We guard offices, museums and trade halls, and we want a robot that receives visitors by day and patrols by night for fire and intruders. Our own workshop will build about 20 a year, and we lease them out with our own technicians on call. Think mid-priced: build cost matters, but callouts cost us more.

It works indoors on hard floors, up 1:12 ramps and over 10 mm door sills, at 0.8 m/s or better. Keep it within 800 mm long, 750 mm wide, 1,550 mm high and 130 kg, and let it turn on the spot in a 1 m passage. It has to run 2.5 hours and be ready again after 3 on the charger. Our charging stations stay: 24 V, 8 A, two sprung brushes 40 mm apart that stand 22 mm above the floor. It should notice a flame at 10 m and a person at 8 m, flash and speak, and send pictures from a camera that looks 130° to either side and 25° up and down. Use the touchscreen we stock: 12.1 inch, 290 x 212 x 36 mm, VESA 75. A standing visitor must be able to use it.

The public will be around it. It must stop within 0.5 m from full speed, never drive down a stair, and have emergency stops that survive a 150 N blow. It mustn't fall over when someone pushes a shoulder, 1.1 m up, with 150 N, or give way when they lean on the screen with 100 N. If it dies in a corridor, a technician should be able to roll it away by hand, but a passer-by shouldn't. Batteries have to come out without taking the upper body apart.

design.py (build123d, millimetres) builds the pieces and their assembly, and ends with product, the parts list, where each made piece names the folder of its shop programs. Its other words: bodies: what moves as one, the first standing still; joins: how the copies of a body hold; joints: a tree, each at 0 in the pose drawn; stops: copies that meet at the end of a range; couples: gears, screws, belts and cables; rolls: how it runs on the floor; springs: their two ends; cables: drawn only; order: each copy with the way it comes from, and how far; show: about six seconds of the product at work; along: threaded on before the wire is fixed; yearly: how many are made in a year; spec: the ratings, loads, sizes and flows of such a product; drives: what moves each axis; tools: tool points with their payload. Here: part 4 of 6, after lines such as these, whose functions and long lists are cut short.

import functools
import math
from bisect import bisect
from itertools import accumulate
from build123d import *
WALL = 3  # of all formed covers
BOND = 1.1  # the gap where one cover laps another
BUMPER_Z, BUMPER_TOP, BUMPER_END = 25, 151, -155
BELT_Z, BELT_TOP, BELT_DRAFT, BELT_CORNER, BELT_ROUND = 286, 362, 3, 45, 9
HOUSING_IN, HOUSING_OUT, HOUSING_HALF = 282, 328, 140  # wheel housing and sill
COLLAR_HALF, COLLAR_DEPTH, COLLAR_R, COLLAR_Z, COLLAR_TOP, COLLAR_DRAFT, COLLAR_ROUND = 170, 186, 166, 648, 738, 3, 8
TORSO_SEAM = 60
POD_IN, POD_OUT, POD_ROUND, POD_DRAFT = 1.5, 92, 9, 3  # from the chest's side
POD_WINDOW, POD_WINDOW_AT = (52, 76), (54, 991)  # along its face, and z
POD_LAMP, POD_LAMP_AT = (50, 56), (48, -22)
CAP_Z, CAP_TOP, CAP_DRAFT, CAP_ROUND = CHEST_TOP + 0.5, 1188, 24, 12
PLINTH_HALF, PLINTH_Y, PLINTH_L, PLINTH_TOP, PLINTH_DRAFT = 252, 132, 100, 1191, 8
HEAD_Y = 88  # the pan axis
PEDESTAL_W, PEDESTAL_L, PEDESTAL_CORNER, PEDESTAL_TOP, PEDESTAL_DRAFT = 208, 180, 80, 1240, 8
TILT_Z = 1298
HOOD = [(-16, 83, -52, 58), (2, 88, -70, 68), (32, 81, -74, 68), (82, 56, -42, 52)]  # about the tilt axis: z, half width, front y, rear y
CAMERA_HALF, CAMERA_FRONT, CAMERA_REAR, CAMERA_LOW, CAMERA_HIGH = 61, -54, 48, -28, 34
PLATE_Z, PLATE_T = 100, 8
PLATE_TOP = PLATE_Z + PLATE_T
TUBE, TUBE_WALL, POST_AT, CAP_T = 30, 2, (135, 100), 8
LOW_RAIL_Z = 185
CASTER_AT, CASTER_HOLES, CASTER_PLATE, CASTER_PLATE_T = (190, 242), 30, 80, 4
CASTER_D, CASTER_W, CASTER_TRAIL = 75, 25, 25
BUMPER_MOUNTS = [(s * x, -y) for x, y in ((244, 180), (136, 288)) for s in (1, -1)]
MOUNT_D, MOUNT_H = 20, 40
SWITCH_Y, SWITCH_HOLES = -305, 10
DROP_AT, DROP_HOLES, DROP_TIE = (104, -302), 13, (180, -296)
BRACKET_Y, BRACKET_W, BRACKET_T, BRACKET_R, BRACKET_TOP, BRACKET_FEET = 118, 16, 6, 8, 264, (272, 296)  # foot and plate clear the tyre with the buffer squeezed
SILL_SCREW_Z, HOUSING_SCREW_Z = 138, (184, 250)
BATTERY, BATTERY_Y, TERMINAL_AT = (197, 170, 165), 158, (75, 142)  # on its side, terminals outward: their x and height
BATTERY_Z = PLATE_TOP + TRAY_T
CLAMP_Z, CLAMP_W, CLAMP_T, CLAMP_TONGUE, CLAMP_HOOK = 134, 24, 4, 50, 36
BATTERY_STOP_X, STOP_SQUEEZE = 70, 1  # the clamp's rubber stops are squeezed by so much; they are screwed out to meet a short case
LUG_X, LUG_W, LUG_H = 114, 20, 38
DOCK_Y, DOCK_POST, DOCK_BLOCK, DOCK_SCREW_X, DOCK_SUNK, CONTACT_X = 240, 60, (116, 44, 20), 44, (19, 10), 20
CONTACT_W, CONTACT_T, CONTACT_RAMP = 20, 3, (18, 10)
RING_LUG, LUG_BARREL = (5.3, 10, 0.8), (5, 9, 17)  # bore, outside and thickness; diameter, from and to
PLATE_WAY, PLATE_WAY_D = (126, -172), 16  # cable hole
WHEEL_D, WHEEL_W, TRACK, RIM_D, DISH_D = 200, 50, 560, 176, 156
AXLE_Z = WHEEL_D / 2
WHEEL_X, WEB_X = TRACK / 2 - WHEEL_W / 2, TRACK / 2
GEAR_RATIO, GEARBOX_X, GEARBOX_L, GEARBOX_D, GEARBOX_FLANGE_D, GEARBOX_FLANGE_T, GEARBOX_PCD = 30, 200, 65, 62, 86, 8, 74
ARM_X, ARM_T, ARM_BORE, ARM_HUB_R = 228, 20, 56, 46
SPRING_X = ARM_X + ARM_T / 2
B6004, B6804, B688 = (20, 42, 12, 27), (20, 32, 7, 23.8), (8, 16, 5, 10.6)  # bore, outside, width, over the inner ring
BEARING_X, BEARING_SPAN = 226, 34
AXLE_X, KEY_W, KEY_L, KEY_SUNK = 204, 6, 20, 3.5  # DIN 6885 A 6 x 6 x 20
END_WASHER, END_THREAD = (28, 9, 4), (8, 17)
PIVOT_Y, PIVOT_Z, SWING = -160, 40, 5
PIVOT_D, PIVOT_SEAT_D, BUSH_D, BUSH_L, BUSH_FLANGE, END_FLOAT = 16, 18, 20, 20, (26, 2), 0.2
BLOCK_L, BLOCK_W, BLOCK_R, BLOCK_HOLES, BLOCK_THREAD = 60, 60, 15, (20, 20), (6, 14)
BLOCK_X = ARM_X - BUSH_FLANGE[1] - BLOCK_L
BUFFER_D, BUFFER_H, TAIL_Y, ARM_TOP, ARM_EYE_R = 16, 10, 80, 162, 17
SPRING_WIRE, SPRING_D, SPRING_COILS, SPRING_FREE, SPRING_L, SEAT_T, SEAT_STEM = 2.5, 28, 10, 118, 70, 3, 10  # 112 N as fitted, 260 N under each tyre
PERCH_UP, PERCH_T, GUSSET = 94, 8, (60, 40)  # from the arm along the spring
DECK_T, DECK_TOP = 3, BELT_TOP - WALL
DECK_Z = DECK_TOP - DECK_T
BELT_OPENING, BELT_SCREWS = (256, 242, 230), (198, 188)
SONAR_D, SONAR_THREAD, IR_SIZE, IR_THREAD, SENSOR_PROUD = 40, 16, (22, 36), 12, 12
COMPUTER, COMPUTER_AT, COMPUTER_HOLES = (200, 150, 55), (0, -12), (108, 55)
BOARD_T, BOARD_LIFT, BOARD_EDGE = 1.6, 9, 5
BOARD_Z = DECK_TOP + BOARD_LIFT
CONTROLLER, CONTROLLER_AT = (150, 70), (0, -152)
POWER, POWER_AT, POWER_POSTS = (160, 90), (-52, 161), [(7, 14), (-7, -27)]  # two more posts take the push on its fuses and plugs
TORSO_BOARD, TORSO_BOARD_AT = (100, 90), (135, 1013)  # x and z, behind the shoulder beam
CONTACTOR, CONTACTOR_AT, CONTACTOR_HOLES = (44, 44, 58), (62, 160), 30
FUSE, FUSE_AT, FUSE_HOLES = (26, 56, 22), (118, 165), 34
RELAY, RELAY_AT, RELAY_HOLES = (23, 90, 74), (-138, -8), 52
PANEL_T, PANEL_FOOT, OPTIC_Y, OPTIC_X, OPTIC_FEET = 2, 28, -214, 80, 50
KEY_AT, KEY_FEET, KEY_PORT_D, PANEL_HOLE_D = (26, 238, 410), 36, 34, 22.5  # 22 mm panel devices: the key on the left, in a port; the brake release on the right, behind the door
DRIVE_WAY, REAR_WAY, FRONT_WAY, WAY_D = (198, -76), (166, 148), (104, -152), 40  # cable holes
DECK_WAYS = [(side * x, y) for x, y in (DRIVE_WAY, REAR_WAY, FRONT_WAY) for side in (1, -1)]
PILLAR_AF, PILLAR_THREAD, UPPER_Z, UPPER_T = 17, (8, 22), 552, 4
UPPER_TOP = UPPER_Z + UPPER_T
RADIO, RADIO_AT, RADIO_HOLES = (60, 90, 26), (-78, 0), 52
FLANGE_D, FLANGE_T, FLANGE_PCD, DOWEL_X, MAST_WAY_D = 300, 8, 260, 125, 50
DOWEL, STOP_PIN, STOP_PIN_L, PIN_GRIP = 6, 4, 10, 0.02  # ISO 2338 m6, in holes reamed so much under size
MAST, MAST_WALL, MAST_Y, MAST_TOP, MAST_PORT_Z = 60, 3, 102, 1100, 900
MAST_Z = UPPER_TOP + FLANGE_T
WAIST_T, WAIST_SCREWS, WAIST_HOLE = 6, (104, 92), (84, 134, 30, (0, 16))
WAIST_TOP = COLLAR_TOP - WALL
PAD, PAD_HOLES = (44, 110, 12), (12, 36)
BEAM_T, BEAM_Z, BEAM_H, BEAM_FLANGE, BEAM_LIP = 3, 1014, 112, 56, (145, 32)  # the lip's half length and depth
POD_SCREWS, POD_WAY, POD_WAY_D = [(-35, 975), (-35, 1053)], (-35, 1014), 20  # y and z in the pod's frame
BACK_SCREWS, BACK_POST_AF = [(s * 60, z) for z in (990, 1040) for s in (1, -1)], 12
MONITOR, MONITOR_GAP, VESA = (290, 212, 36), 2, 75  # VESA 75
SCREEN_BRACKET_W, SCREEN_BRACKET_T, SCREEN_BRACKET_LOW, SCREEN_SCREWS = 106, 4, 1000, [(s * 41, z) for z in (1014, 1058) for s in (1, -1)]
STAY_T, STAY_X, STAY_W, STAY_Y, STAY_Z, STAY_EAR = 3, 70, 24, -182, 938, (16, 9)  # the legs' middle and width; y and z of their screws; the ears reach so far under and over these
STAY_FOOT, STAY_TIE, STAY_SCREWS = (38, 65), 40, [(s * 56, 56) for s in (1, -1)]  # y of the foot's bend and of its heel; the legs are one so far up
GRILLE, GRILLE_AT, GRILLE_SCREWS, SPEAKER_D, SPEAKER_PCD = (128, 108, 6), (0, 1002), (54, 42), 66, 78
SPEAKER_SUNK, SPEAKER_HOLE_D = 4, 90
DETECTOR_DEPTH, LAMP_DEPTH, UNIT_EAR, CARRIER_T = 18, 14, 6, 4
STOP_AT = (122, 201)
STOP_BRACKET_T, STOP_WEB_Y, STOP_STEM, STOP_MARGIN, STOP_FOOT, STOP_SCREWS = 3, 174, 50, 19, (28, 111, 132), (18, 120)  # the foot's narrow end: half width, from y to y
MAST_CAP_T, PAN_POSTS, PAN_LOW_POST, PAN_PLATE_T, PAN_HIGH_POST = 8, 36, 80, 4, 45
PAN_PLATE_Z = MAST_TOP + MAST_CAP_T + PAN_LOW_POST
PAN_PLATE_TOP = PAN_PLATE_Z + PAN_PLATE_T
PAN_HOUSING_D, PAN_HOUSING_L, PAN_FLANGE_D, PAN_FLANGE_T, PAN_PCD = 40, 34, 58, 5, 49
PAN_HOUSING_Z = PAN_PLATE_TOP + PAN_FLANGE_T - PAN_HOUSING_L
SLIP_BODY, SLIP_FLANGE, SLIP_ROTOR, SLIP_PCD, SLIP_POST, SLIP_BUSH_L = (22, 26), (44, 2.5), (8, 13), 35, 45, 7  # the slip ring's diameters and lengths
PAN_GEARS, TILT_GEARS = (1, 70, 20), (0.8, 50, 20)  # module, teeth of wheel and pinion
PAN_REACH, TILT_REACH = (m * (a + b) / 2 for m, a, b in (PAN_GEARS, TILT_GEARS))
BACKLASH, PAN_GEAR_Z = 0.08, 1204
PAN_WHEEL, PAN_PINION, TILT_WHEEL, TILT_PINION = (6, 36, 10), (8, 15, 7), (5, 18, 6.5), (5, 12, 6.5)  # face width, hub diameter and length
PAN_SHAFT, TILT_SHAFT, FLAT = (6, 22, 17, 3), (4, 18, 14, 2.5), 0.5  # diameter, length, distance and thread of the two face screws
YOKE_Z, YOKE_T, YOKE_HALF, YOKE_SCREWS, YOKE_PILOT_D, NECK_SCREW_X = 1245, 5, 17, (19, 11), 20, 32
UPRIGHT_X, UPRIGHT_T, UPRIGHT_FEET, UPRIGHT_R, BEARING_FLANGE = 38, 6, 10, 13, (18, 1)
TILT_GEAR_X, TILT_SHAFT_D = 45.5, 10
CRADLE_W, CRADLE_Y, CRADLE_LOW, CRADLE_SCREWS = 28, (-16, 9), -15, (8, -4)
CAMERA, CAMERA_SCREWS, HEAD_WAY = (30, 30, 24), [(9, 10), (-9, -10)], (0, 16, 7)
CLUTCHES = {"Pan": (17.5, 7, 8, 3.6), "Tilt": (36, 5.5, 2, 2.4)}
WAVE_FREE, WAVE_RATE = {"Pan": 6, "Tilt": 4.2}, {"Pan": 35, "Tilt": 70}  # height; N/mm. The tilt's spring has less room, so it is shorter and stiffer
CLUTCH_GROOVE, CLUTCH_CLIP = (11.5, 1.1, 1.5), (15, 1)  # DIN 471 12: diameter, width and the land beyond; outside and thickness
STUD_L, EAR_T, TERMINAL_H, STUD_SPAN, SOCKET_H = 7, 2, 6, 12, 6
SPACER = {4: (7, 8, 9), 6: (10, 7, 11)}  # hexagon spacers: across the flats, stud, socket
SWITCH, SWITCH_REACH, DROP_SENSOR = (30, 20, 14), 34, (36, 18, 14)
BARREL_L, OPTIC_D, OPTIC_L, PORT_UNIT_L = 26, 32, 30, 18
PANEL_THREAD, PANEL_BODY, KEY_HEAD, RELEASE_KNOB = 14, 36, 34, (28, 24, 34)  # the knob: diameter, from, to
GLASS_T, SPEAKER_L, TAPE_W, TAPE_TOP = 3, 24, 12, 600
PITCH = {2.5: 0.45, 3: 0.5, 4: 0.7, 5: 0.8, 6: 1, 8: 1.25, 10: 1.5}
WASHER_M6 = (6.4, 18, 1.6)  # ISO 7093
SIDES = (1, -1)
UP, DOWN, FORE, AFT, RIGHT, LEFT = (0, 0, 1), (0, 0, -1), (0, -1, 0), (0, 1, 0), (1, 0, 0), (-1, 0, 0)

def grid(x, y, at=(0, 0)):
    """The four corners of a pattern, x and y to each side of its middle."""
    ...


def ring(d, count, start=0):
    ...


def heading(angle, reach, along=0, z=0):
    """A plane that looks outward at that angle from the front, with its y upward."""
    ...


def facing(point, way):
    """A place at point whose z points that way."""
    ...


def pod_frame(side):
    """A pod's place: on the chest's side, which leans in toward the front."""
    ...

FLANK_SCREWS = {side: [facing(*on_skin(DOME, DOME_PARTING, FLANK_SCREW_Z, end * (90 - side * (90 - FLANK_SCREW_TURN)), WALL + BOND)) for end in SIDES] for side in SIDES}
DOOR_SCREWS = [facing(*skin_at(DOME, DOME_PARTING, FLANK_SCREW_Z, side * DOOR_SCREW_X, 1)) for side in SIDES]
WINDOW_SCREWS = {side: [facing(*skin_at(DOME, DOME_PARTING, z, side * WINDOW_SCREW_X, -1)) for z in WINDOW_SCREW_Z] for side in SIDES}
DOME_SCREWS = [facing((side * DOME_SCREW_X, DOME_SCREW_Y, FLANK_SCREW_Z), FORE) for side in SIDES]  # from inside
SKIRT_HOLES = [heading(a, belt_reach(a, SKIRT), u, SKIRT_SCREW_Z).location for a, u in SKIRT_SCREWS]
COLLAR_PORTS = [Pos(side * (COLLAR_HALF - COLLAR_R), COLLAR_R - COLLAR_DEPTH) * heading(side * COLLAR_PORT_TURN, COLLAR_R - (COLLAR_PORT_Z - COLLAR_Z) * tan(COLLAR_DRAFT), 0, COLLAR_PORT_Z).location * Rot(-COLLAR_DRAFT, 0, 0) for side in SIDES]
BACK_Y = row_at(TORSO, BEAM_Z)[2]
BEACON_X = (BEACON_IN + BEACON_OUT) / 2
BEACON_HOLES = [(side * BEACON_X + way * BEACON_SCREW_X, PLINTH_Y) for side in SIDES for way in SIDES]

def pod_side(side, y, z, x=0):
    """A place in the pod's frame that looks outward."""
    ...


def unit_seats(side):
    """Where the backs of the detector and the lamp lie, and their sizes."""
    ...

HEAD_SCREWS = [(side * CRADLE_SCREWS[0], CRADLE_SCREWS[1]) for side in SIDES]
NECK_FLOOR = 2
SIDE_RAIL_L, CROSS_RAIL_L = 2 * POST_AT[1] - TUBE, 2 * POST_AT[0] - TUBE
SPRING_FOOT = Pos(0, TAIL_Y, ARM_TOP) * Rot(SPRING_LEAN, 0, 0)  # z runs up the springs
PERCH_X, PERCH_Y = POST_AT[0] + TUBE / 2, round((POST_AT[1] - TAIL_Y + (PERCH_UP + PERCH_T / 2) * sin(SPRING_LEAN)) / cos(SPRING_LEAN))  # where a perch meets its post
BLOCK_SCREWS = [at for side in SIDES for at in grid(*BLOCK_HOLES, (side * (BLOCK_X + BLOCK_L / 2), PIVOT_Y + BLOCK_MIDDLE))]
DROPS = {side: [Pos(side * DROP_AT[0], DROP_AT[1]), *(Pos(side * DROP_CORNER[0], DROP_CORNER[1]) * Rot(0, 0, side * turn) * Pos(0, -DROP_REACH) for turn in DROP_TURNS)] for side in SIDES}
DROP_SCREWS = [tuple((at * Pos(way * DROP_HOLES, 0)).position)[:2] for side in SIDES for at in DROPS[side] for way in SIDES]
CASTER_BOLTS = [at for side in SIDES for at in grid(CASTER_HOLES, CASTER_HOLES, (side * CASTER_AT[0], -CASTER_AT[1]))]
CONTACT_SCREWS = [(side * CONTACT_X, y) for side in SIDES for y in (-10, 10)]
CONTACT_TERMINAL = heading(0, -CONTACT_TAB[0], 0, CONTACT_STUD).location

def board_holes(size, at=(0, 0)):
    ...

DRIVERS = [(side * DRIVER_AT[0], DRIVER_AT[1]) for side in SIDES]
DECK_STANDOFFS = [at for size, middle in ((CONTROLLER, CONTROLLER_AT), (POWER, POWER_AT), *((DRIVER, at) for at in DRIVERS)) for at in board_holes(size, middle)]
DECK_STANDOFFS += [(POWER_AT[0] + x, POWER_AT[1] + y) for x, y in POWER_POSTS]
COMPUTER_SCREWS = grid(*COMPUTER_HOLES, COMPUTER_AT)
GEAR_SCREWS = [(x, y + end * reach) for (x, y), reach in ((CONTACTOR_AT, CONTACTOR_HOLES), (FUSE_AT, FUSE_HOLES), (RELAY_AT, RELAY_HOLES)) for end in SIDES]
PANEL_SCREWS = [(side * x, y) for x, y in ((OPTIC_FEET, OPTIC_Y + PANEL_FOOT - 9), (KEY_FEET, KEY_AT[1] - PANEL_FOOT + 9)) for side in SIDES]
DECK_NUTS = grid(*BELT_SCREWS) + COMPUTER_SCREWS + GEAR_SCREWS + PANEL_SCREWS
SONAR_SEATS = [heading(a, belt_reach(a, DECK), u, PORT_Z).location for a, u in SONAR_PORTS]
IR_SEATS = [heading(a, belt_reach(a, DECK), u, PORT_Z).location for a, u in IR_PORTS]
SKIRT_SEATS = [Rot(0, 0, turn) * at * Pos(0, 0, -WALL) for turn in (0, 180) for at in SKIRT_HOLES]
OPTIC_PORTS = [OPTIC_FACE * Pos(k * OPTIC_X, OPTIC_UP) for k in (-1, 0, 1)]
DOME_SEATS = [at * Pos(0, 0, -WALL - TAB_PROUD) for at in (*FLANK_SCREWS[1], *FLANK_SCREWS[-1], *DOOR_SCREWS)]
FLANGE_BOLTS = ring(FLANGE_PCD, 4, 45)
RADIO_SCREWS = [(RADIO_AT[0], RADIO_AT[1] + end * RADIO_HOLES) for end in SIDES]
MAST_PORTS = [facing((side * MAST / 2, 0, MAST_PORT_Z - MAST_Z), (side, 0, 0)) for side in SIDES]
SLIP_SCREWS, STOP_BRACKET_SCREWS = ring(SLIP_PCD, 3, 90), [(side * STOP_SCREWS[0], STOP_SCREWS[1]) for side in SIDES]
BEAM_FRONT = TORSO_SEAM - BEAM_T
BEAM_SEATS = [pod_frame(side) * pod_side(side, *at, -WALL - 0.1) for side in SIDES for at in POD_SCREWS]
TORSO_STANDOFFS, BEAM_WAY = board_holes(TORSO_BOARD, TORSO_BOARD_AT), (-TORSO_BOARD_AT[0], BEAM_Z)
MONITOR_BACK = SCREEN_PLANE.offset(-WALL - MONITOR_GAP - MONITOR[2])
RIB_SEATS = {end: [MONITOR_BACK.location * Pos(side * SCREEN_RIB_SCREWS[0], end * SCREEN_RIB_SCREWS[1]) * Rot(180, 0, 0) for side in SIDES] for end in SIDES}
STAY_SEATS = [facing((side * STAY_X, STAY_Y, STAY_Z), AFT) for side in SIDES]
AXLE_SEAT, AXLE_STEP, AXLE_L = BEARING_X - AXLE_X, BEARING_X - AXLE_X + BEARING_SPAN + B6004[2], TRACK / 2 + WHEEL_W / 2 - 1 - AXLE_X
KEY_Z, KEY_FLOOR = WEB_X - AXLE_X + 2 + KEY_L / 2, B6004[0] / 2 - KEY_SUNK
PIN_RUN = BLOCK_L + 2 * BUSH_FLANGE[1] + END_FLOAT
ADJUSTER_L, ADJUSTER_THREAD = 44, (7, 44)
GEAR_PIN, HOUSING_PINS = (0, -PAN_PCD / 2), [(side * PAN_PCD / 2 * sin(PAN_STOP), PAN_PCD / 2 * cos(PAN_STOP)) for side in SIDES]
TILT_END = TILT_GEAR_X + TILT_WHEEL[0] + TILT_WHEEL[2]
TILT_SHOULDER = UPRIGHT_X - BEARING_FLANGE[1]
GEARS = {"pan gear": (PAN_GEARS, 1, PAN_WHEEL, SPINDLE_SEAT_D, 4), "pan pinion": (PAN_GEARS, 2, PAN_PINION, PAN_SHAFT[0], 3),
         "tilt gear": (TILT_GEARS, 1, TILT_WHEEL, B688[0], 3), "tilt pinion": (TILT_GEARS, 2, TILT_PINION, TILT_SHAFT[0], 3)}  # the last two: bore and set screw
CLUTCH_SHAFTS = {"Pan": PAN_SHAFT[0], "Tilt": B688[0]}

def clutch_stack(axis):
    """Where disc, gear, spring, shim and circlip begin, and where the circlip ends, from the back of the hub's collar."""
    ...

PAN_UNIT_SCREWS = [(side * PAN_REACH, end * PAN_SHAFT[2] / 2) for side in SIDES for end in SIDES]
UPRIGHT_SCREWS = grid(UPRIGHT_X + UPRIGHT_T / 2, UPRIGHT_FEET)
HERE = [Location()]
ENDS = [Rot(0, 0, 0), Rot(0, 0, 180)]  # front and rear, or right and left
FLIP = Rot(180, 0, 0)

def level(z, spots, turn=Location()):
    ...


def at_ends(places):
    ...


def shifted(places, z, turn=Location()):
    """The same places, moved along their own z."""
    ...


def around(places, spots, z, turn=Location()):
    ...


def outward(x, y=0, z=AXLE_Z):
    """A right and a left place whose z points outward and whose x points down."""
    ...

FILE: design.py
def edgewise(x, t, y, z):
    """A right and a left place for a flat piece, t thick, that stands along the robot from x outward."""
    return [Pos(side * (x + t / 2) - t / 2, y, z) * Plane.YZ.location for side in SIDES]


def upright(y, spots, way):
    return [facing((x, y, z), way) for x, z in spots]


def mirrored(x, y):
    return [(side * x, y) for side in SIDES]

RAIL_Z = DECK_Z - CAP_T - TUBE / 2 - 5
CASTERS = grid(*CASTER_AT)
BATTERY_TOP = BATTERY_Z + BATTERY[2]
CLAMPS = at_ends([heading(0, BATTERY_Y + BATTERY[1] / 2 + BUFFER_H - STOP_SQUEEZE, 0, CLAMP_Z).location])
DOCK = [Pos(0, DOCK_Y, PLATE_Z - DOCK_POST - DOCK_BLOCK[2])]
CHARGER_TIE = (-66, 208)
TERMINALS = around(DOCK, ring(2 * CONTACT_X, 2), 0, CONTACT_TERMINAL)
BRACKETS = at_ends(level(0, [(0, end * BRACKET_Y) for end in SIDES]))
GEARMOTORS, PIVOTS = outward(GEARBOX_X), outward(ARM_X - PIN_RUN, PIVOT_Y, PIVOT_Z)
SPRINGS = around([SPRING_FOOT], mirrored(SPRING_X, 0), 0)
OPTIC_PANEL, KEY_PANEL = Pos(0, OPTIC_Y, DECK_TOP), Pos(0, KEY_AT[1], DECK_TOP) * ENDS[1]
OPTICS = [OPTIC_PANEL * port for port in OPTIC_PORTS]
KEY_SWITCH, RELEASE = ([heading(180, KEY_AT[1], side * KEY_AT[0], KEY_AT[2]).location] for side in SIDES)
TORSO_BOARD_PLACE = heading(180, BEAM_FRONT + 12, -TORSO_BOARD_AT[0], TORSO_BOARD_AT[1]).location
PODS = [pod_frame(side) for side in SIDES]
GRILLES = [pod_frame(side) * heading(side * 90, POD_OUT, side * GRILLE_AT[0], GRILLE_AT[1]).location for side in SIDES]
DETECTORS, LAMPS = ([pod_frame(side) * unit_seats(side)[k][0].location for side in SIDES] for k in (0, 1))
BEACONS = [Pos(side * BEACON_X, PLINTH_Y, PLINTH_TOP) * turn for side, turn in zip(SIDES, ENDS)]
STOPS = level(CAP_TOP, mirrored(*STOP_AT))
PAN, HEAD = [Pos(0, HEAD_Y)], [Pos(0, HEAD_Y, TILT_Z)]
PAN_POST_SPOTS = grid(PAN_POSTS, PAN_POSTS)
SLIP_RING = shifted(PAN, MAST_TOP + MAST_CAP_T + SLIP_POST)
PAN_UNITS = around(PAN, ring(2 * PAN_REACH, 2), PAN_PLATE_Z)
PAN_SHAFTS = shifted(PAN_UNITS, 0, Rot(0, 0, 180 / PAN_GEARS[2]))
PAN_PINIONS = shifted(PAN_SHAFTS[1:], PAN_GEAR_Z - PAN_PLATE_Z + PAN_PINION[0] - 1, FLIP)
CLUTCH_AT = {"Pan": shifted(PAN_SHAFTS[:1], PAN_GEAR_Z - PAN_PLATE_Z - 1 - clutch_stack("Pan")[1]), "Tilt": shifted(outward(TILT_END, HEAD_Y, TILT_Z)[:1], 0, FLIP)}
CLUTCH_PARTS = ("disc", "gear", "spring", "shim", "circlip")
TILT_GEARS_AT, TILT_PINIONS = outward(TILT_GEAR_X, HEAD_Y, TILT_Z)[1:], outward(TILT_GEAR_X, HEAD_Y + TILT_REACH, TILT_Z)
TILT_UNITS = shifted(TILT_PINIONS, UPRIGHT_X - TILT_GEAR_X)
CAMERA_PLACE = [heading(0, -HEAD_Y - CRADLE_Y[0], 0, TILT_Z).location]


def set_screws(gears, name, length):
    """Their tips bear on the shafts' flats."""
    width, hub, hub_length = GEARS[name][2]
    return [at * facing((GEARS[name][3] / 2 - FLAT + length, 0, width + hub_length / 2), RIGHT) for at in gears]


PLACES = {
    "Chassis plate": at_ends([Pos(0, 0, PLATE_Z)]),
    "Post": level(PLATE_TOP, grid(*POST_AT)),
    "Side rail": [Pos(side * POST_AT[0], SIDE_RAIL_L / 2, z) * Rot(90, 0, 0) * Rot(0, 0, 180) for z in (LOW_RAIL_Z, RAIL_Z) for side in SIDES],
    "Cross rail": at_ends([Pos(-CROSS_RAIL_L / 2, -POST_AT[1], RAIL_Z) * Rot(0, 90, 0)]),
    "Post cap": level(DECK_Z - CAP_T, grid(*POST_AT)),
    "Spring perch": [SPRING_FOOT * Pos(0, 0, PERCH_UP), SPRING_FOOT * Pos(0, 0, PERCH_UP + PERCH_T) * Rot(0, 180, 0)],
    "Gusset": [SPRING_FOOT * Pos(side * PERCH_X, PERCH_Y - PLATE_T, PERCH_UP) * turn * Rot(-90, 0, 0) * Pos(0, 0, -PLATE_T / 2) for side, turn in zip(SIDES, ENDS)],
    "Caster top": level(0, CASTERS),
    "Caster fork": level(0, CASTERS),
    "Caster wheel": shifted(level(CASTER_D / 2, [(x, y + CASTER_TRAIL) for x, y in CASTERS]), 0, Rot(0, 90, 0)),
    "Caster bolt": at_ends(level(PLATE_Z - CASTER_PLATE_T, CASTER_BOLTS, FLIP)),
    "Dock post": level(PLATE_Z, mirrored(DOCK_SCREW_X, DOCK_Y), FLIP),
    "Dock block": DOCK,
    "Dock washer": around(DOCK, ring(2 * DOCK_SCREW_X, 2), DOCK_SUNK[1], FLIP),
    "Dock screw": around(DOCK, ring(2 * DOCK_SCREW_X, 2), DOCK_SUNK[1] - WASHER_M6[2], FLIP),
    "Charging contact": around(DOCK, ring(2 * CONTACT_X, 2), 0),
    "Contact screw": around(DOCK, CONTACT_SCREWS, -CONTACT_T, FLIP),
    "Ring lug": TERMINALS,
    "Terminal screw": shifted(TERMINALS, RING_LUG[2]),
    "Terminal nut": shifted(TERMINALS, -CONTACT_T, FLIP),
    "Buffer": level(PLATE_Z, mirrored(SPRING_X, -TAIL_Y), FLIP) + level(PLATE_TOP, mirrored(SPRING_X, TAIL_Y)),
    "Battery tray": at_ends([Pos(0, -BATTERY_Y, PLATE_TOP)]),
    "Battery": at_ends([Pos(0, -BATTERY_Y, BATTERY_Z)]),
    "Battery lug": around(CLAMPS, mirrored(LUG_X, PLATE_TOP - CLAMP_Z), -PLATE_T),
    "Battery clamp": CLAMPS,
    "Clamp screw": around(CLAMPS, mirrored(LUG_X, 0), CLAMP_T),
    "Battery stop": around(CLAMPS, mirrored(BATTERY_STOP_X, 0), 0, FLIP),
    "Plate grommet": at_ends(level(PLATE_Z, [PLATE_WAY])),
    "Cable tie": shifted(at_ends(level(PLATE_Z, mirrored(*DROP_TIE))) + level(PLATE_Z, [CHARGER_TIE]), 0, Rot(0, 0, 90) * FLIP),
    "Bumper switch": at_ends([Pos(0, SWITCH_Y, PLATE_Z - SWITCH[2])]),
    "Switch screw": at_ends(level(PLATE_Z - SWITCH[2], mirrored(SWITCH_HOLES, SWITCH_Y), FLIP)),
    "Drop sensor": at_ends(shifted(DROPS[1] + DROPS[-1], PLATE_Z - DROP_SENSOR[2])),
    "Drop sensor screw": at_ends(level(PLATE_Z - DROP_SENSOR[2], DROP_SCREWS, FLIP)),
    "Rubber mount": at_ends(level(PLATE_TOP, BUMPER_MOUNTS)),
    "Bumper": ENDS,
    "Safety edge": ENDS,
    "Bumper screw": at_ends(level(BUMPER_TOP, BUMPER_MOUNTS)),
    "Side bracket": BRACKETS,
    "Bracket screw": around(BRACKETS, [(x, 0) for x in BRACKET_FEET], PLATE_TOP + BRACKET_T),
    "Sill": ENDS,
    "Wheel housing": ENDS,
    "Housing screw": [at * facing((HOUSING_OUT, 0, z), RIGHT) for at in BRACKETS for z in (SILL_SCREW_Z, *HOUSING_SCREW_Z)],
    "Skirt": ENDS,
    "Skirt screw": at_ends(SKIRT_HOLES),

    "Swing arm": edgewise(ARM_X, ARM_T, 0, AXLE_Z),
    "Pivot pin": PIVOTS,
    "Pivot block": edgewise(BLOCK_X, BLOCK_L, PIVOT_Y, PIVOT_Z),
    "Inner bush": shifted(PIVOTS, END_FLOAT + BUSH_FLANGE[1]),
    "Outer bush": shifted(PIVOTS, PIN_RUN - BUSH_FLANGE[1], FLIP),
    "Block screw": level(PLATE_TOP, BLOCK_SCREWS),
    "Pivot washer": shifted(PIVOTS, 0, FLIP),
    "Pivot screw": shifted(PIVOTS, -END_WASHER[2], FLIP),
    "Bearing housing": GEARMOTORS,
    "Axle bearing outer ring": [at for pair in zip(outward(BEARING_X), outward(BEARING_X + BEARING_SPAN)) for at in pair],
    "Axle bearing inner ring": [at for pair in zip(outward(BEARING_X), outward(BEARING_X + BEARING_SPAN)) for at in pair],
    "Inner spacer": outward(BEARING_X + B6004[2]),
    "Outer spacer": outward(BEARING_X + B6004[2]),
    "Housing circlip": outward(BEARING_X),
    "Axle": outward(AXLE_X),
    "Wheel spacer": outward(AXLE_X + AXLE_STEP),
    "Wheel key": outward(AXLE_X + KEY_Z),
    "Wheel hub": outward(WHEEL_X),
    "Tyre": outward(WHEEL_X),
    "End washer": outward(WHEEL_X + WHEEL_W),
    "Wheel screw": outward(WHEEL_X + WHEEL_W + END_WASHER[2]),
    **{name: GEARMOTORS for name in ("Gearbox", "Gearbox output", "Motor stator", "Motor rotor", "Brake", "Encoder")},
    "Gearbox screw": around(GEARMOTORS, ring(GEARBOX_PCD, 4, 45), -GEARBOX_FLANGE_T, FLIP),
    "Spring seat": SPRINGS,
    "Spring": shifted(SPRINGS, SEAT_T),
    "Spring adjuster": shifted(SPRINGS, SEAT_T + SPRING_L),
    "Adjuster nut": shifted(SPRINGS, PERCH_UP, FLIP),
    "Adjuster lock nut": shifted(SPRINGS, PERCH_UP + PERCH_T),

    "Main deck": HERE,
    "Deck nut": level(DECK_Z, DECK_NUTS, FLIP) + shifted(SKIRT_SEATS, -DECK_T, FLIP),
    "Board standoff": level(DECK_Z, DECK_STANDOFFS),
    "Grommet": level(DECK_Z, DECK_WAYS) + shifted([Pos(0, MAST_Y, MAST_Z) * port for port in MAST_PORTS], -MAST_WALL) + upright(BEAM_FRONT, [BEAM_WAY], AFT),
    "Sonar": SONAR_SEATS,
    "Sonar nut": shifted(SONAR_SEATS, -DECK_T, FLIP),
    "Infrared sensor": IR_SEATS,
    "Infrared sensor nut": shifted(IR_SEATS, -DECK_T, FLIP),
    "Pillar stud": level(DECK_Z - CAP_T + 30, grid(*POST_AT)),
    "Deck pillar": level(DECK_TOP, grid(*POST_AT)),
    "Sensor belt": HERE,
    "Belt screw": level(BELT_TOP, grid(*BELT_SCREWS)),
    "Controller board": level(BOARD_Z, [CONTROLLER_AT]),
    "Driver board": level(BOARD_Z, DRIVERS),
    "Power board": level(BOARD_Z, [POWER_AT]),
    "Board screw": level(BOARD_Z + BOARD_T, DECK_STANDOFFS),
    "Computer": level(DECK_TOP, [COMPUTER_AT]),
    "Contactor": level(DECK_TOP, [CONTACTOR_AT]),
    "Main fuse": level(DECK_TOP, [FUSE_AT]),
    "Safety relay": level(DECK_TOP, [RELAY_AT]),
    "Optic panel": [OPTIC_PANEL],
    "Optical sensor": OPTICS,
    "Optical sensor nut": shifted(OPTICS, -PANEL_T, FLIP),
    "Key panel": [KEY_PANEL],
    "Key switch": KEY_SWITCH,
    "Key switch nut": shifted(KEY_SWITCH, -PANEL_T, FLIP),
    "Release knob": RELEASE,
    "Release knob nut": shifted(RELEASE, -PANEL_T, FLIP),
    "Deck screw": level(DECK_TOP + EAR_T, COMPUTER_SCREWS + GEAR_SCREWS + PANEL_SCREWS),
    "Upper deck": HERE,
    "Tab standoff": shifted(DOME_SEATS, -UPPER_T),
    "Dowel": level(UPPER_Z, ring(2 * DOWEL_X, 2)),
    "Mast grommet": [Pos(0, MAST_Y, UPPER_Z)],
    "Pillar screw": level(UPPER_TOP, grid(*POST_AT)),
    "Right flank": HERE,
    "Left flank": HERE,
    "Flank screw": FLANK_SCREWS[1] + FLANK_SCREWS[-1],
    "Right tape": HERE,
    "Left tape": HERE,
    "Dome front": HERE,
    "Dome rib": HERE,
    "Dome insert": shifted(DOME_SCREWS, 0, FLIP),
    "Dome screw": shifted(DOME_SCREWS, -UPPER_T, FLIP),
    "Window": HERE,
    "Window insert": shifted(WINDOW_SCREWS[1] + WINDOW_SCREWS[-1], -WALL),
    "Window screw": WINDOW_SCREWS[1] + WINDOW_SCREWS[-1],
    "Service door": HERE,
    "Door screw": DOOR_SCREWS,

    "Waist flange": [Pos(0, 0, UPPER_TOP)],
    "Flange bolt": level(MAST_Z, FLANGE_BOLTS),
    "Flange nut": level(UPPER_Z, FLANGE_BOLTS, FLIP),
    "Radio": level(MAST_Z, [RADIO_AT]),
    "Radio screw": level(MAST_Z + EAR_T, RADIO_SCREWS),
    "Mast": [Pos(0, MAST_Y, MAST_Z)],
    "Waist plate": [Pos(0, 0, WAIST_TOP - WAIST_T)],
    "Mast pad": [heading(0, MAST / 2 - MAST_Y, 0, BEAM_Z).location],
    "Mast cap": shifted(PAN, MAST_TOP),
    "Collar": HERE,
    "Collar seal": HERE,
    "Floor camera": COLLAR_PORTS[:1],
    "Microphone": COLLAR_PORTS[1:],
    "Belly": HERE,
    "Waist screw": level(COLLAR_TOP + WALL, grid(*WAIST_SCREWS)),
    "Shoulder beam": HERE,
    "Beam nut": shifted(BEAM_SEATS, -BEAM_T, FLIP),
    "Beam standoff": upright(BEAM_FRONT, TORSO_STANDOFFS, AFT),
    "Beam screw": upright(BEAM_FRONT, grid(*PAD_HOLES, (0, BEAM_Z)), FORE),
    "Torso board": [TORSO_BOARD_PLACE],
    "Torso board screw": around([TORSO_BOARD_PLACE], board_holes(TORSO_BOARD), BOARD_T),
    "Back post": [heading(180, TORSO_SEAM, -x, z).location for x, z in BACK_SCREWS],
    "Back post screw": upright(BEAM_FRONT, BACK_SCREWS, FORE),
    "Screen bracket": HERE,
    "Screen bracket screw": upright(TORSO_SEAM, SCREEN_SCREWS, AFT),
    "Monitor": [MONITOR_BACK.location],
    "Touch glass": [MONITOR_BACK.location],
    "Monitor screw": around([MONITOR_BACK.location], grid(VESA / 2, VESA / 2), -SCREEN_BRACKET_T, FLIP),
    "Screen gasket": shifted([MONITOR_BACK.location], MONITOR[2]),
    "Chest": HERE,
    "Brow rib": HERE,
    "Ledge rib": HERE,
    "Rib insert": RIB_SEATS[1] + RIB_SEATS[-1] + STAY_SEATS,
    "Rib screw": shifted(RIB_SEATS[1] + RIB_SEATS[-1], SCREEN_BRACKET_T),
    "Chest stay": HERE,
    "Stay screw": shifted(STAY_SEATS, STAY_T),
    "Stay foot screw": level(WAIST_TOP + STAY_T, STAY_SCREWS),
    "Right pod carrier": PODS[:1],
    "Left pod carrier": PODS[1:],
    "Carrier insert": around(GRILLES, grid(*GRILLE_SCREWS), -WALL),
    "Carrier screw": [pod_frame(side) * pod_side(side, *at, 2 + CARRIER_T) for side in SIDES for at in POD_SCREWS],
    "Detector": DETECTORS,
    "Detector screw": around(DETECTORS, ring(POD_WINDOW[1] + 4 + 2 * UNIT_EAR, 2, 90), EAR_T),
    "Lamp": LAMPS,
    "Lamp screw": around(LAMPS, ring(POD_LAMP[1] + 4 + 2 * UNIT_EAR, 2, 90), EAR_T),
    "Right pod": PODS[:1],
    "Left pod": PODS[1:],
    "Speaker grille": GRILLES,
    "Speaker": shifted(GRILLES, -SPEAKER_SUNK),
    "Speaker screw": around(GRILLES, ring(SPEAKER_PCD, 2), -SPEAKER_SUNK - EAR_T, FLIP),
    "Grille screw": around(GRILLES, grid(*GRILLE_SCREWS), GRILLE[2] - 3),
    "Back shell": HERE,
    "Back screw": upright(BACK_Y, BACK_SCREWS, AFT),
    "Top cap": HERE,
    "Cap screw": around(PAN, PAN_POST_SPOTS, PEDESTAL_TOP),
    "Beacon board": BEACONS,
    "Beacon lens": BEACONS,
    "Beacon screw": level(PLINTH_TOP - WALL, BEACON_HOLES, FLIP),
    "Stop button": STOPS,
    "Stop button nut": shifted(STOPS, -WALL - STOP_BRACKET_T, FLIP),
    "Stop bracket": HERE,
    "Stop bracket screw": level(MAST_TOP + MAST_CAP_T + STOP_BRACKET_T, STOP_BRACKET_SCREWS),

    "Long post": around(PAN, PAN_POST_SPOTS, MAST_TOP + MAST_CAP_T),
    "Short post": around(PAN, PAN_POST_SPOTS, PAN_PLATE_TOP),
    "Slip ring post": around(SLIP_RING, SLIP_SCREWS, -SLIP_POST),
    **{name: SLIP_RING for name in ("Slip ring", "Slip ring rotor", "Slip ring sleeve")},
    "Slip ring screw": around(SLIP_RING, SLIP_SCREWS, SLIP_FLANGE[1]),
    "Pan plate": shifted(PAN, PAN_PLATE_Z),
    "Pan housing": shifted(PAN, PAN_HOUSING_Z),
    "Pan housing screw": around(PAN, ring(PAN_PCD, 3, 90), PAN_PLATE_TOP + PAN_FLANGE_T),
    **{f"Pan bearing {which} ring": shifted(PAN, PAN_HOUSING_Z) + shifted(PAN, PAN_HOUSING_Z + PAN_HOUSING_L - B6804[2]) for which in ("outer", "inner")},
    "Pan spindle": shifted(PAN, PAN_HOUSING_Z),
    "Spindle circlip": shifted(PAN, PAN_HOUSING_Z),
    "Pan gear": shifted(PAN, PAN_GEAR_Z),
    "Pan gear set screw": set_screws(shifted(PAN, PAN_GEAR_Z), "pan gear", 6),
    "Gear stop pin": around(PAN, [GEAR_PIN], PAN_GEAR_Z + PAN_WHEEL[0] - STOP_PIN_L),  # pressed in flush
    "Housing stop pin": around(PAN, HOUSING_PINS, PAN_PLATE_TOP),  # pressed down to the plate
    "Pan motor": PAN_UNITS[:1],
    "Pan motor shaft": PAN_SHAFTS[:1],
    "Pan potentiometer": PAN_UNITS[1:],
    "Pan potentiometer shaft": PAN_SHAFTS[1:],
    "Pan unit screw": around(PAN, PAN_UNIT_SCREWS, PAN_PLATE_TOP),
    "Pan pinion": PAN_PINIONS,
    "Pan pinion set screw": set_screws(PAN_PINIONS, "pan pinion", 5),
    "Yoke base": shifted(PAN, YOKE_Z),
    "Yoke screw": around(PAN, grid(*YOKE_SCREWS), YOKE_Z + YOKE_T),
    "Neck": shifted(PAN, YOKE_Z),
    "Neck screw": around(PAN, ring(2 * NECK_SCREW_X, 2), YOKE_Z - NECK_FLOOR, FLIP),
    "Yoke upright": edgewise(UPRIGHT_X, UPRIGHT_T, HEAD_Y, TILT_Z),
    "Upright screw": around(PAN, UPRIGHT_SCREWS, YOKE_Z, FLIP),
    **{f"Tilt bearing {which} ring": outward(TILT_SHOULDER, HEAD_Y, TILT_Z) for which in ("outer", "inner")},
    "Tilt shaft": outward(0, HEAD_Y, TILT_Z)[:1],
    "Tilt gear": TILT_GEARS_AT,
    "Tilt gear set screw": set_screws(TILT_GEARS_AT, "tilt gear", 5),
    "Tilt motor": shifted(TILT_UNITS[:1], 0, Rot(0, 0, 90)),
    "Tilt motor shaft": TILT_UNITS[:1],
    "Tilt potentiometer": shifted(TILT_UNITS[1:], 0, Rot(0, 0, 90)),
    "Tilt potentiometer shaft": TILT_UNITS[1:],
    "Tilt unit screw": around(TILT_UNITS, ring(TILT_SHAFT[2], 2), UPRIGHT_T),
    "Tilt pinion": TILT_PINIONS,
    "Tilt pinion set screw": set_screws(TILT_PINIONS, "tilt pinion", 4),
    **{f"{axis} clutch hub": at for axis, at in CLUTCH_AT.items()},
    **{f"{axis} clutch {part}": shifted(at, z + CLUTCH_CLIP[1] * (part == "circlip")) for axis, at in CLUTCH_AT.items() for part, z in zip(CLUTCH_PARTS, clutch_stack(axis))},
    **{f"{axis} clutch set screw": [at[0] * facing((CLUTCH_SHAFTS[axis] / 2 - FLAT + 5, 0, CLUTCHES[axis][1] / 2), RIGHT)] for axis, at in CLUTCH_AT.items()},
    "Cradle": edgewise(-CRADLE_W / 2, CRADLE_W, HEAD_Y, TILT_Z)[:1],
    "Cradle set screw": shifted(HEAD, FLAT - TILT_SHAFT_D / 2 - 10, FLIP),
    "Camera": CAMERA_PLACE,
    "Camera screw": around(CAMERA_PLACE, CAMERA_SCREWS, CRADLE_Y[0] - CRADLE_Y[1], FLIP),
    "Camera housing": HEAD,
    "Lens glass": [heading(0, -HEAD_Y - CAMERA_FRONT, 0, TILT_Z).location],
    "Hood": HEAD,
    "Hood screw": around(HEAD, HEAD_SCREWS, CAMERA_HIGH + 3),
    "Antenna": around(HEAD, [(0, (HOOD[-1][2] + HOOD[-1][3]) / 2)], HOOD[-1][0]),
}

# ---------------------------------------------------------------- parts list
WHITE, GREY, SLATE, BLACK = "#f4f4f2 paint", "#59656f paint", "#484d55 paint", "#121316 paint"
FRAME, PLATE, SHEET, BAR = ("mild steel S235", "#2b2e33 paint"), ("aluminium 6061-T6", "aluminium"), ("aluminium 5052-H32", "aluminium"), ("steel C45", "blackened steel")
MADE = {  # material and finish
    **dict.fromkeys(("Chassis plate", "Post", "Side rail", "Cross rail", "Post cap", "Spring perch", "Gusset", "Battery tray", "Battery lug"), FRAME),
    **dict.fromkeys(("Side bracket", "Battery clamp", "Screen bracket", "Chest stay", "Stop bracket"), ("mild steel S235", "zinc steel")),
    **dict.fromkeys(("Main deck", "Upper deck", "Shoulder beam"), SHEET),
    **dict.fromkeys(("Optic panel", "Key panel"), ("aluminium 5052-H32", BLACK)),
    **dict.fromkeys(("Swing arm", "Pivot block", "Bearing housing", "Wheel hub", "Deck pillar", "Back post", "Waist flange", "Mast", "Waist plate", "Mast pad", "Mast cap",
                     "Pan plate", "Pan housing", "Pan spindle", "Yoke base", "Yoke upright", "Cradle"), PLATE),
    **dict.fromkeys(("Axle", "Pivot pin", "Inner spacer", "Outer spacer", "Wheel spacer", "End washer", "Spring seat", "Spring adjuster"), BAR),
    **dict.fromkeys(("Pan gear", "Pan pinion", "Tilt gear", "Tilt pinion", "Pan clutch gear", "Tilt clutch gear"), ("brass C360", "brass")),
    **dict.fromkeys(("Controller board", "Driver board", "Power board", "Torso board", "Beacon board"), ("FR4", "green plastic")),
    **dict.fromkeys(("Skirt", "Wheel housing", "Dome front", "Service door", "Chest", "Back shell", "Right pod", "Left pod"), ("ABS", WHITE)),
    **dict.fromkeys(("Bumper", "Sill"), ("ABS", GREY)),
    **dict.fromkeys(("Right flank", "Left flank"), ("ABS", SLATE)),
    **dict.fromkeys(("Sensor belt", "Collar"), ("ABS", BLACK)),
    **dict.fromkeys(("Right pod carrier", "Left pod carrier", "Dome rib", "Brow rib", "Ledge rib"), ("PA12", "white plastic")),
    "Belly": ("ABS", "#36424d paint"), "Top cap": ("ABS", "#7b8088 paint"), "Window": ("PC", "#2a1618 clear plastic"), "Beacon lens": ("resin", "#b0101c clear plastic"),
    "Hood": ("PA12", WHITE), "Camera housing": ("PA12", "#7d838a paint"), "Neck": ("PA12", BLACK), "Speaker grille": ("PA12", GREY),
    "Tilt shaft": ("stainless steel 303", "stainless steel"), "Tyre": ("rubber NR", "black rubber"), "Spring": ("spring steel", "zinc steel"),
    "Dock block": ("acetal (POM)", "black plastic"), "Charging contact": ("copper", "nickel"), "Screen gasket": ("foam", "black rubber"),
    **dict.fromkeys(("Pan clutch hub", "Tilt clutch hub"), ("stainless steel 303", "stainless steel")), **dict.fromkeys(("Pan clutch disc", "Tilt clutch disc"), ("cork", "#8a6a45 plastic")),
}

STANDARD = {  # all set screws, and the screws of casters, drive modules and head, go in with medium threadlocker
    "Caster bolt": "ISO4762 M8x12", "Dock screw": "ISO4762 M6x20", "Contact screw": "ISO10642 M4x12", "Clamp screw": "ISO4762 M6x12", "Drop sensor screw": "ISO4762 M4x20",
    "Switch screw": "ISO4762 M4x20", "Bumper screw": "ISO7380 M6x10", "Bracket screw": "ISO4762 M5x12", "Housing screw": "ISO7380 M4x8", "Skirt screw": "ISO7380 M4x10",
    "Block screw": "ISO4762 M6x20", "Pivot screw": "ISO4762 M8x16", "Wheel screw": "ISO4762 M8x20", "Gearbox screw": "ISO4762 M5x50", "Adjuster nut": "ISO4032 M10", "Adjuster lock nut": "ISO4032 M10",
    "Axle bearing outer ring": "BEARING 6004", "Axle bearing inner ring": "BEARING 6004", "Pan bearing outer ring": "BEARING 6804", "Pan bearing inner ring": "BEARING 6804",
    "Deck nut": "CLINCH M4", "Board standoff": "STANDOFF M3x12", "Sonar nut": "ISO4035 M16x1", "Infrared sensor nut": "ISO4035 M12x1", "Optical sensor nut": "ISO4035 M12x1",
    "Pillar stud": "ROD M8x30", "Belt screw": "ISO7380 M4x10", "Board screw": "ISO4762 M3x10", "Deck screw": "ISO4762 M4x8", "Tab standoff": "STANDOFF M5x8", "Dowel": "ISO2338 6x12",
    "Gear stop pin": "ISO2338 4x10", "Housing stop pin": "ISO2338 4x10", "Slip ring screw": "ISO7380 M4x10", "Stop bracket screw": "ISO4762 M5x12",
    "Terminal screw": "ISO4762 M5x12", "Terminal nut": "ISO10511 M5", "Rib insert": "INSERT M4x6", "Rib screw": "ISO4762 M4x10", "Stay screw": "ISO4762 M4x10", "Stay foot screw": "ISO4762 M5x10",
    "Pan clutch set screw": "ISO4026 M3x5", "Tilt clutch set screw": "ISO4026 M3x5", "Dome insert": "INSERT M4x6", "Dome screw": "ISO4762 M4x12", "Window screw": "ISO7380 M3x8",
    "Pillar screw": "ISO4762 M8x20", "Flank screw": "ISO7380 M5x10", "Door screw": "ISO7380 M5x10", "Flange bolt": "ISO4762 M8x25", "Flange nut": "ISO10511 M8", "Radio screw": "ISO4762 M4x8",
    "Waist screw": "ISO7380 M4x12", "Beam nut": "CLINCH M5", "Beam standoff": "STANDOFF M3x12", "Beam screw": "ISO4762 M6x12", "Torso board screw": "ISO4762 M3x10",
    "Back post screw": "ISO4762 M5x12", "Screen bracket screw": "ISO4762 M4x8", "Monitor screw": "ISO4762 M4x10", "Carrier insert": "INSERT M4x6", "Carrier screw": "ISO4762 M5x16",
    "Detector screw": "TAPPING 2.9x9.5", "Lamp screw": "TAPPING 2.9x9.5", "Speaker screw": "TAPPING 2.9x9.5", "Grille screw": "ISO7380 M4x12", "Back screw": "ISO7380 M5x12",
    "Cap screw": "ISO7380 M4x10", "Beacon screw": "TAPPING 2.9x13", "Pan housing screw": "ISO10642 M3x10", "Pan gear set screw": "ISO4026 M4x6", "Pan unit screw": "ISO10642 M3x8",
    "Pan pinion set screw": "ISO4026 M3x5", "Yoke screw": "ISO4762 M3x10", "Neck screw": "ISO7380 M3x6", "Upright screw": "ISO10642 M3x12", "Tilt gear set screw": "ISO4026 M3x5",
    "Tilt unit screw": "ISO10642 M2.5x10", "Tilt pinion set screw": "ISO4026 M3x4", "Cradle set screw": "ISO4026 M4x10", "Camera screw": "ISO4762 M3x30", "Hood screw": "ISO4762 M3x12",
}


def thread(d, start, end, male=False, pitch=None, at=((0, 0),)):
    return [{"male": male, "d": d, "pitch": pitch or PITCH[d], "from": [x, y, start], "to": [x, y, end]} for x, y in at]


def bought(name, finish, grams, material=None, threads=None, **more):
    return {"bought": name, "finish": finish, "grams": grams, **({"material": material} if material else {}), **({"threads": threads} if threads else {}), **more}


CASTER = "swivel caster 75 mm, polyurethane wheel, 100 mm high, 80 kg"
GEARMOTOR = f"DC servo gearmotor 24 V 150 W 3000 rpm, {GEAR_RATIO}:1 planetary gearbox with lip seal, spring-applied brake 24 V 0.8 N m with release lever, 1000-line encoder"
TOUCHSCREEN = "12.1 inch touchscreen monitor 24 V 15 W, VESA 75"
KEY_UNIT, STOP_UNIT = "22 mm key switch, off, on and sprung reset, 24 V 10 A", "22 mm emergency stop button, 2 NC contacts, 24 V 6 A"
RELEASE_UNIT = "22 mm latching pull knob, 15 mm stroke, with two Bowden cables and 2 NC contacts, 24 V 1 A"
SLIP_UNIT = "capsule slip ring 22 mm, eight ways of 2 A and one coaxial way to 3 GHz"
SMALL_UNITS = {"Pan motor": ("geared DC motor 25 mm, 12 V 3 W, 170:1, 35 rpm, 0.2 N m, 0.6 N m for a moment", 95, PAN_SHAFT), "Pan potentiometer": ("five-turn servo potentiometer 10k", 28, PAN_SHAFT),
               "Tilt motor": ("geared DC motor 20 mm, 12 V 2 W, 390:1, 19 rpm, 0.2 N m, 0.5 N m for a moment", 48, TILT_SHAFT), "Tilt potentiometer": ("servo potentiometer 10k", 14, TILT_SHAFT)}
UNITS = {
    "Caster top": bought(CASTER, "zinc steel", 260, "steel"), "Caster fork": bought(CASTER, "zinc steel", 200, "steel"), "Caster wheel": bought(CASTER, "#8a2a1c plastic", 140, "polyurethane"),
    "Gearbox": bought(GEARMOTOR, "steel", 1100), "Gearbox output": bought(GEARMOTOR, "steel", 500), "Motor stator": bought(GEARMOTOR, "black paint", 850),
    "Motor rotor": bought(GEARMOTOR, "copper", 550), "Brake": bought(GEARMOTOR, "zinc steel", 380), "Encoder": bought(GEARMOTOR, "black plastic", 60),
    **dict.fromkeys(("Buffer", "Battery stop"), bought("rubber buffer 16 x 10 with M6 stud", "black rubber", 8, "rubber", thread(6, 0, -STUD_L, True))),
    **{name: bought(f"rubber grommet for a {hole} mm hole in {t} mm sheet", "black rubber", grams, "rubber")
       for name, hole, t, grams in (("Grommet", WAY_D, DECK_T, 4), ("Mast grommet", WAY_D, UPPER_T, 4.5), ("Plate grommet", PLATE_WAY_D, PLATE_T, 2))},
    "Cable tie": bought("cable tie 3.6 mm on a self-adhesive mount 19 x 19", "white plastic", 1.5, "nylon"),
    "Rubber mount": bought("rubber mount 20 x 40, M6 stud and M6 socket", "black rubber", 28, "rubber", thread(6, 0, -STUD_L, True) + thread(6, MOUNT_H, MOUNT_H - STUD_L - 1)),
    "Safety edge": bought("self-adhesive pressure-sensitive safety edge 24 x 11, NC with 8k2 in series, 24 V, cut to length", "black rubber", 240, "rubber EPDM"),
    **dict.fromkeys(("Right tape", "Left tape"), bought(f"self-adhesive foam tape {TAPE_W} x 1.5, squeezed to {BOND}", "black rubber", 0.5, "foam")),
    "Collar seal": bought("self-adhesive EPDM V-seal for gaps of 2 to 7 mm, cut to length", "black rubber", 20, "rubber EPDM"),
    "Window insert": bought("flanged, knurled press-in brass insert M3 for plastic sheet", "brass", 0.8, "brass", thread(3, 0, -WALL - BOND - 1)),
    "Drop sensor": bought("narrow-beam infrared drop sensor 12 V 0.3 W, its contact closed while it sees the floor", "black plastic", 15),
    "Bumper switch": bought("spring-plunger limit switch, NC, 24 V 3 A, 1.5 mm to trip, 15 mm overtravel", "black plastic", 25),
    "Battery": bought("sealed AGM lead-acid battery 12 V 40 Ah, 197 x 165 x 170, M6 terminals", "#3a3d42 plastic", 14000),
    **dict.fromkeys(("Inner bush", "Outer bush"), bought("flanged sintered bronze bush 16 x 20 x 20", "bronze", 22, "sintered bronze")),
    "Dock washer": bought("large washer ISO 7093 M6", "zinc steel", 2.8, "steel"),
    "Ring lug": bought("tinned crimp ring lug DIN 46234, M5, 2.5 mm2", "nickel", 1.2, "copper"),
    "Wheel key": bought("parallel key DIN 6885 A 6 x 6 x 20", "steel", 5, "steel"),
    "Housing circlip": bought("circlip DIN 472 42", "blackened steel", 5, "spring steel", flexible=True),
    "Spindle circlip": bought("circlip DIN 471 20", "blackened steel", 1.3, "spring steel", flexible=True),
    **{f"Tilt bearing {which} ring": bought("flanged ball bearing F688ZZ 8 x 16 x 5", "steel", 2, "steel") for which in ("outer", "inner")},
    **{name: bought(f"hexagon spacer M{d} x {length}, male and female", "nickel", length * d * d // 48, "brass", thread(d, 0, -SPACER[d][1], True) + thread(d, length, length - SPACER[d][2]))
       for name, d, length in (("Long post", 4, PAN_LOW_POST), ("Short post", 4, PAN_HIGH_POST), ("Slip ring post", 4, SLIP_POST), ("Dock post", 6, DOCK_POST))},
    **{f"{axis} clutch spring": bought(f"crest-to-crest wave spring for a 12 mm shaft, 18 mm bore, {WAVE_FREE[axis]} mm free, {WAVE_RATE[axis]} N/mm", "steel", 0.9, "spring steel") for axis in CLUTCHES},
    **{f"{axis} clutch shim": bought("shim ring DIN 988 12 x 18 x 0.5", "steel", 0.6, "steel") for axis in CLUTCHES},
    **{f"{axis} clutch circlip": bought("circlip DIN 471 12", "blackened steel", 0.5, "spring steel", flexible=True) for axis in CLUTCHES},
    "Slip ring": bought(SLIP_UNIT, "black plastic", 30), "Slip ring rotor": bought(SLIP_UNIT, "black plastic", 8),
    "Slip ring sleeve": bought("silicone sleeve 7.8 x 14.2 x 7", "white rubber", 0.8, "silicone"),
    "Sonar": bought("ultrasonic range sensor 40 kHz, 12 V 0.3 W, RS-485", "#a3a8ad paint", 45, None, thread(SONAR_THREAD, 0, -BARREL_L, True, 1)),
    "Infrared sensor": bought("infrared range sensor 12 V 0.4 W, RS-485", "#24262a plastic", 25, None, thread(IR_THREAD, 0, -BARREL_L, True, 1)),
    "Optical sensor": bought("optical floor and obstacle sensor with a 35 degree fan beam, 12 V 1 W, RS-485, and a contact that opens where the floor falls by 120 mm", "black plastic", 60, None, thread(IR_THREAD, 0, -BARREL_L, True, 1)),
    "Computer": bought("fanless industrial computer 24 V 30 W, with a 24 V 1 A output for its monitor", "aluminium", 2200),
    "Contactor": bought("DC contactor 24 V coil 2 W, 50 A, with mirror contact and terminal boots", "black plastic", 220),
    "Safety relay": bought("two-channel safety relay 24 V 2 W with monitored reset, two contacts of 6 A", "#d8b21a plastic", 190),
    "Release knob": bought(RELEASE_UNIT, "#d8b21a plastic", 110, None, thread(22, 0, -PANEL_THREAD, True, 1)), "Release knob nut": bought(RELEASE_UNIT, "black plastic", 2, None, thread(22, 0, 5, False, 1)),
    "Main fuse": bought("bolt-down fuse 40 A 32 V in holder, with terminal boots", "black plastic", 60),
    "Radio": bought("industrial wireless LAN radio modem 24 V 3 W, for 10 to 30 V", "#50545a paint", 180),
    "Key switch": bought(KEY_UNIT, "chrome", 90, None, thread(22, 0, -PANEL_THREAD, True, 1)), "Key switch nut": bought(KEY_UNIT, "black plastic", 2, None, thread(22, 0, 5, False, 1)),
    "Stop button": bought(STOP_UNIT, "red plastic", 40, None, thread(22, 0, -PANEL_THREAD, True, 1)), "Stop button nut": bought(STOP_UNIT, "black plastic", 2, None, thread(22, 0, 5, False, 1)),
    "Floor camera": bought("USB eyeball camera 5 V 1 W in a 20 mm rubber grommet", "#3a3d42 rubber", 15, "rubber"),
    "Microphone": bought("electret microphone 5 V in a 20 mm rubber grommet", "#3a3d42 rubber", 8, "rubber"),
    "Monitor": bought(TOUCHSCREEN, "black paint", 2000, None, thread(4, 0, 9, at=grid(VESA / 2, VESA / 2))), "Touch glass": bought(TOUCHSCREEN, "#46545a plastic", 450),
    "Detector": bought("ultraviolet flame (10 m) and pyroelectric person (8 m) detector 12 V 0.5 W", "#1a1e26 plastic", 90),
    "Lamp": bought("LED flood lamp 12 V 3 W", "#e8eef0 plastic", 60),
    "Speaker": bought("active speaker 66 mm, 12 V 3 W", "black plastic", 110),
    **{name: bought(unit, "steel", grams, None, thread(shaft[3], 0, -5, at=ring(shaft[2], 2, 90))) for name, (unit, grams, shaft) in SMALL_UNITS.items()},
    **{f"{name} shaft": bought(unit, "steel", 4) for name, (unit, grams, shaft) in SMALL_UNITS.items()},
    "Camera": bought("colour camera module with lens, 12 V 1.5 W", "black plastic", 60, None, thread(3, 0, 7, at=CAMERA_SCREWS)),
    "Lens glass": bought("coated glass window 33.8 x 2", "#20242c clear", 4.5, "glass"),
    "Antenna": bought("self-adhesive puck antenna 2.4 GHz with MMCX plug", "#3a2a1c plastic", 60),
}
PIECES = {name: {"folder": name.lower().replace(" ", "_"), "material": material, "finish": finish} for name, (material, finish) in MADE.items()}
PIECES |= {"Pivot washer": PIECES["End washer"], **{name: {"bought": standard} for name, standard in STANDARD.items()}, **UNITS}
PIECES["Skirt screw"]["finish"] = PIECES["Housing screw"]["finish"] = WHITE
PIECES["Window screw"]["finish"] = "blackened steel"
PIECES["Spring adjuster"]["threads"] = thread(10, *ADJUSTER_THREAD, True)


# ---------------------------------------------------------------- bodies, joins and joints
def every(*names):
    return [f"{name}-{k + 1}" for name in names for k in range(len(PLACES[name]))]


def half(k, *names):
    """The copies on the right or in front (k = 0), or those on the left or behind (1)."""
    return [copy for name in names for copy in every(name)[k * len(PLACES[name]) // 2:(k + 1) * len(PLACES[name]) // 2]]


def place_of(copy):
    name, number = copy.rsplit("-", 1)
    return Plane(PLACES[name][int(number) - 1])


def joined(these, to, how):
    """Each of these copies to one copy, or to its own of as many."""
    return [[copy, to[k * len(to) // len(these)], how] for k, copy in enumerate(these)]


def clutch(axis):
    return every(*(f"{axis} clutch {part}" for part in ("hub", *CLUTCH_PARTS, "set screw")))


HANDS = ("right", "left")
MESHES = {("pan", "motor"): ["Pan clutch gear-1", "Pan gear-1"], ("pan", "potentiometer"): ["Pan pinion-1", "Pan gear-1"],
          ("tilt", "motor"): ["Tilt pinion-1", "Tilt clutch gear-1"], ("tilt", "potentiometer"): ["Tilt pinion-2", "Tilt gear-1"]}  # pinion and wheel
GEARMOTOR_PARTS = ("Gearbox", "Gearbox output", "Motor stator", "Motor rotor", "Brake", "Encoder")
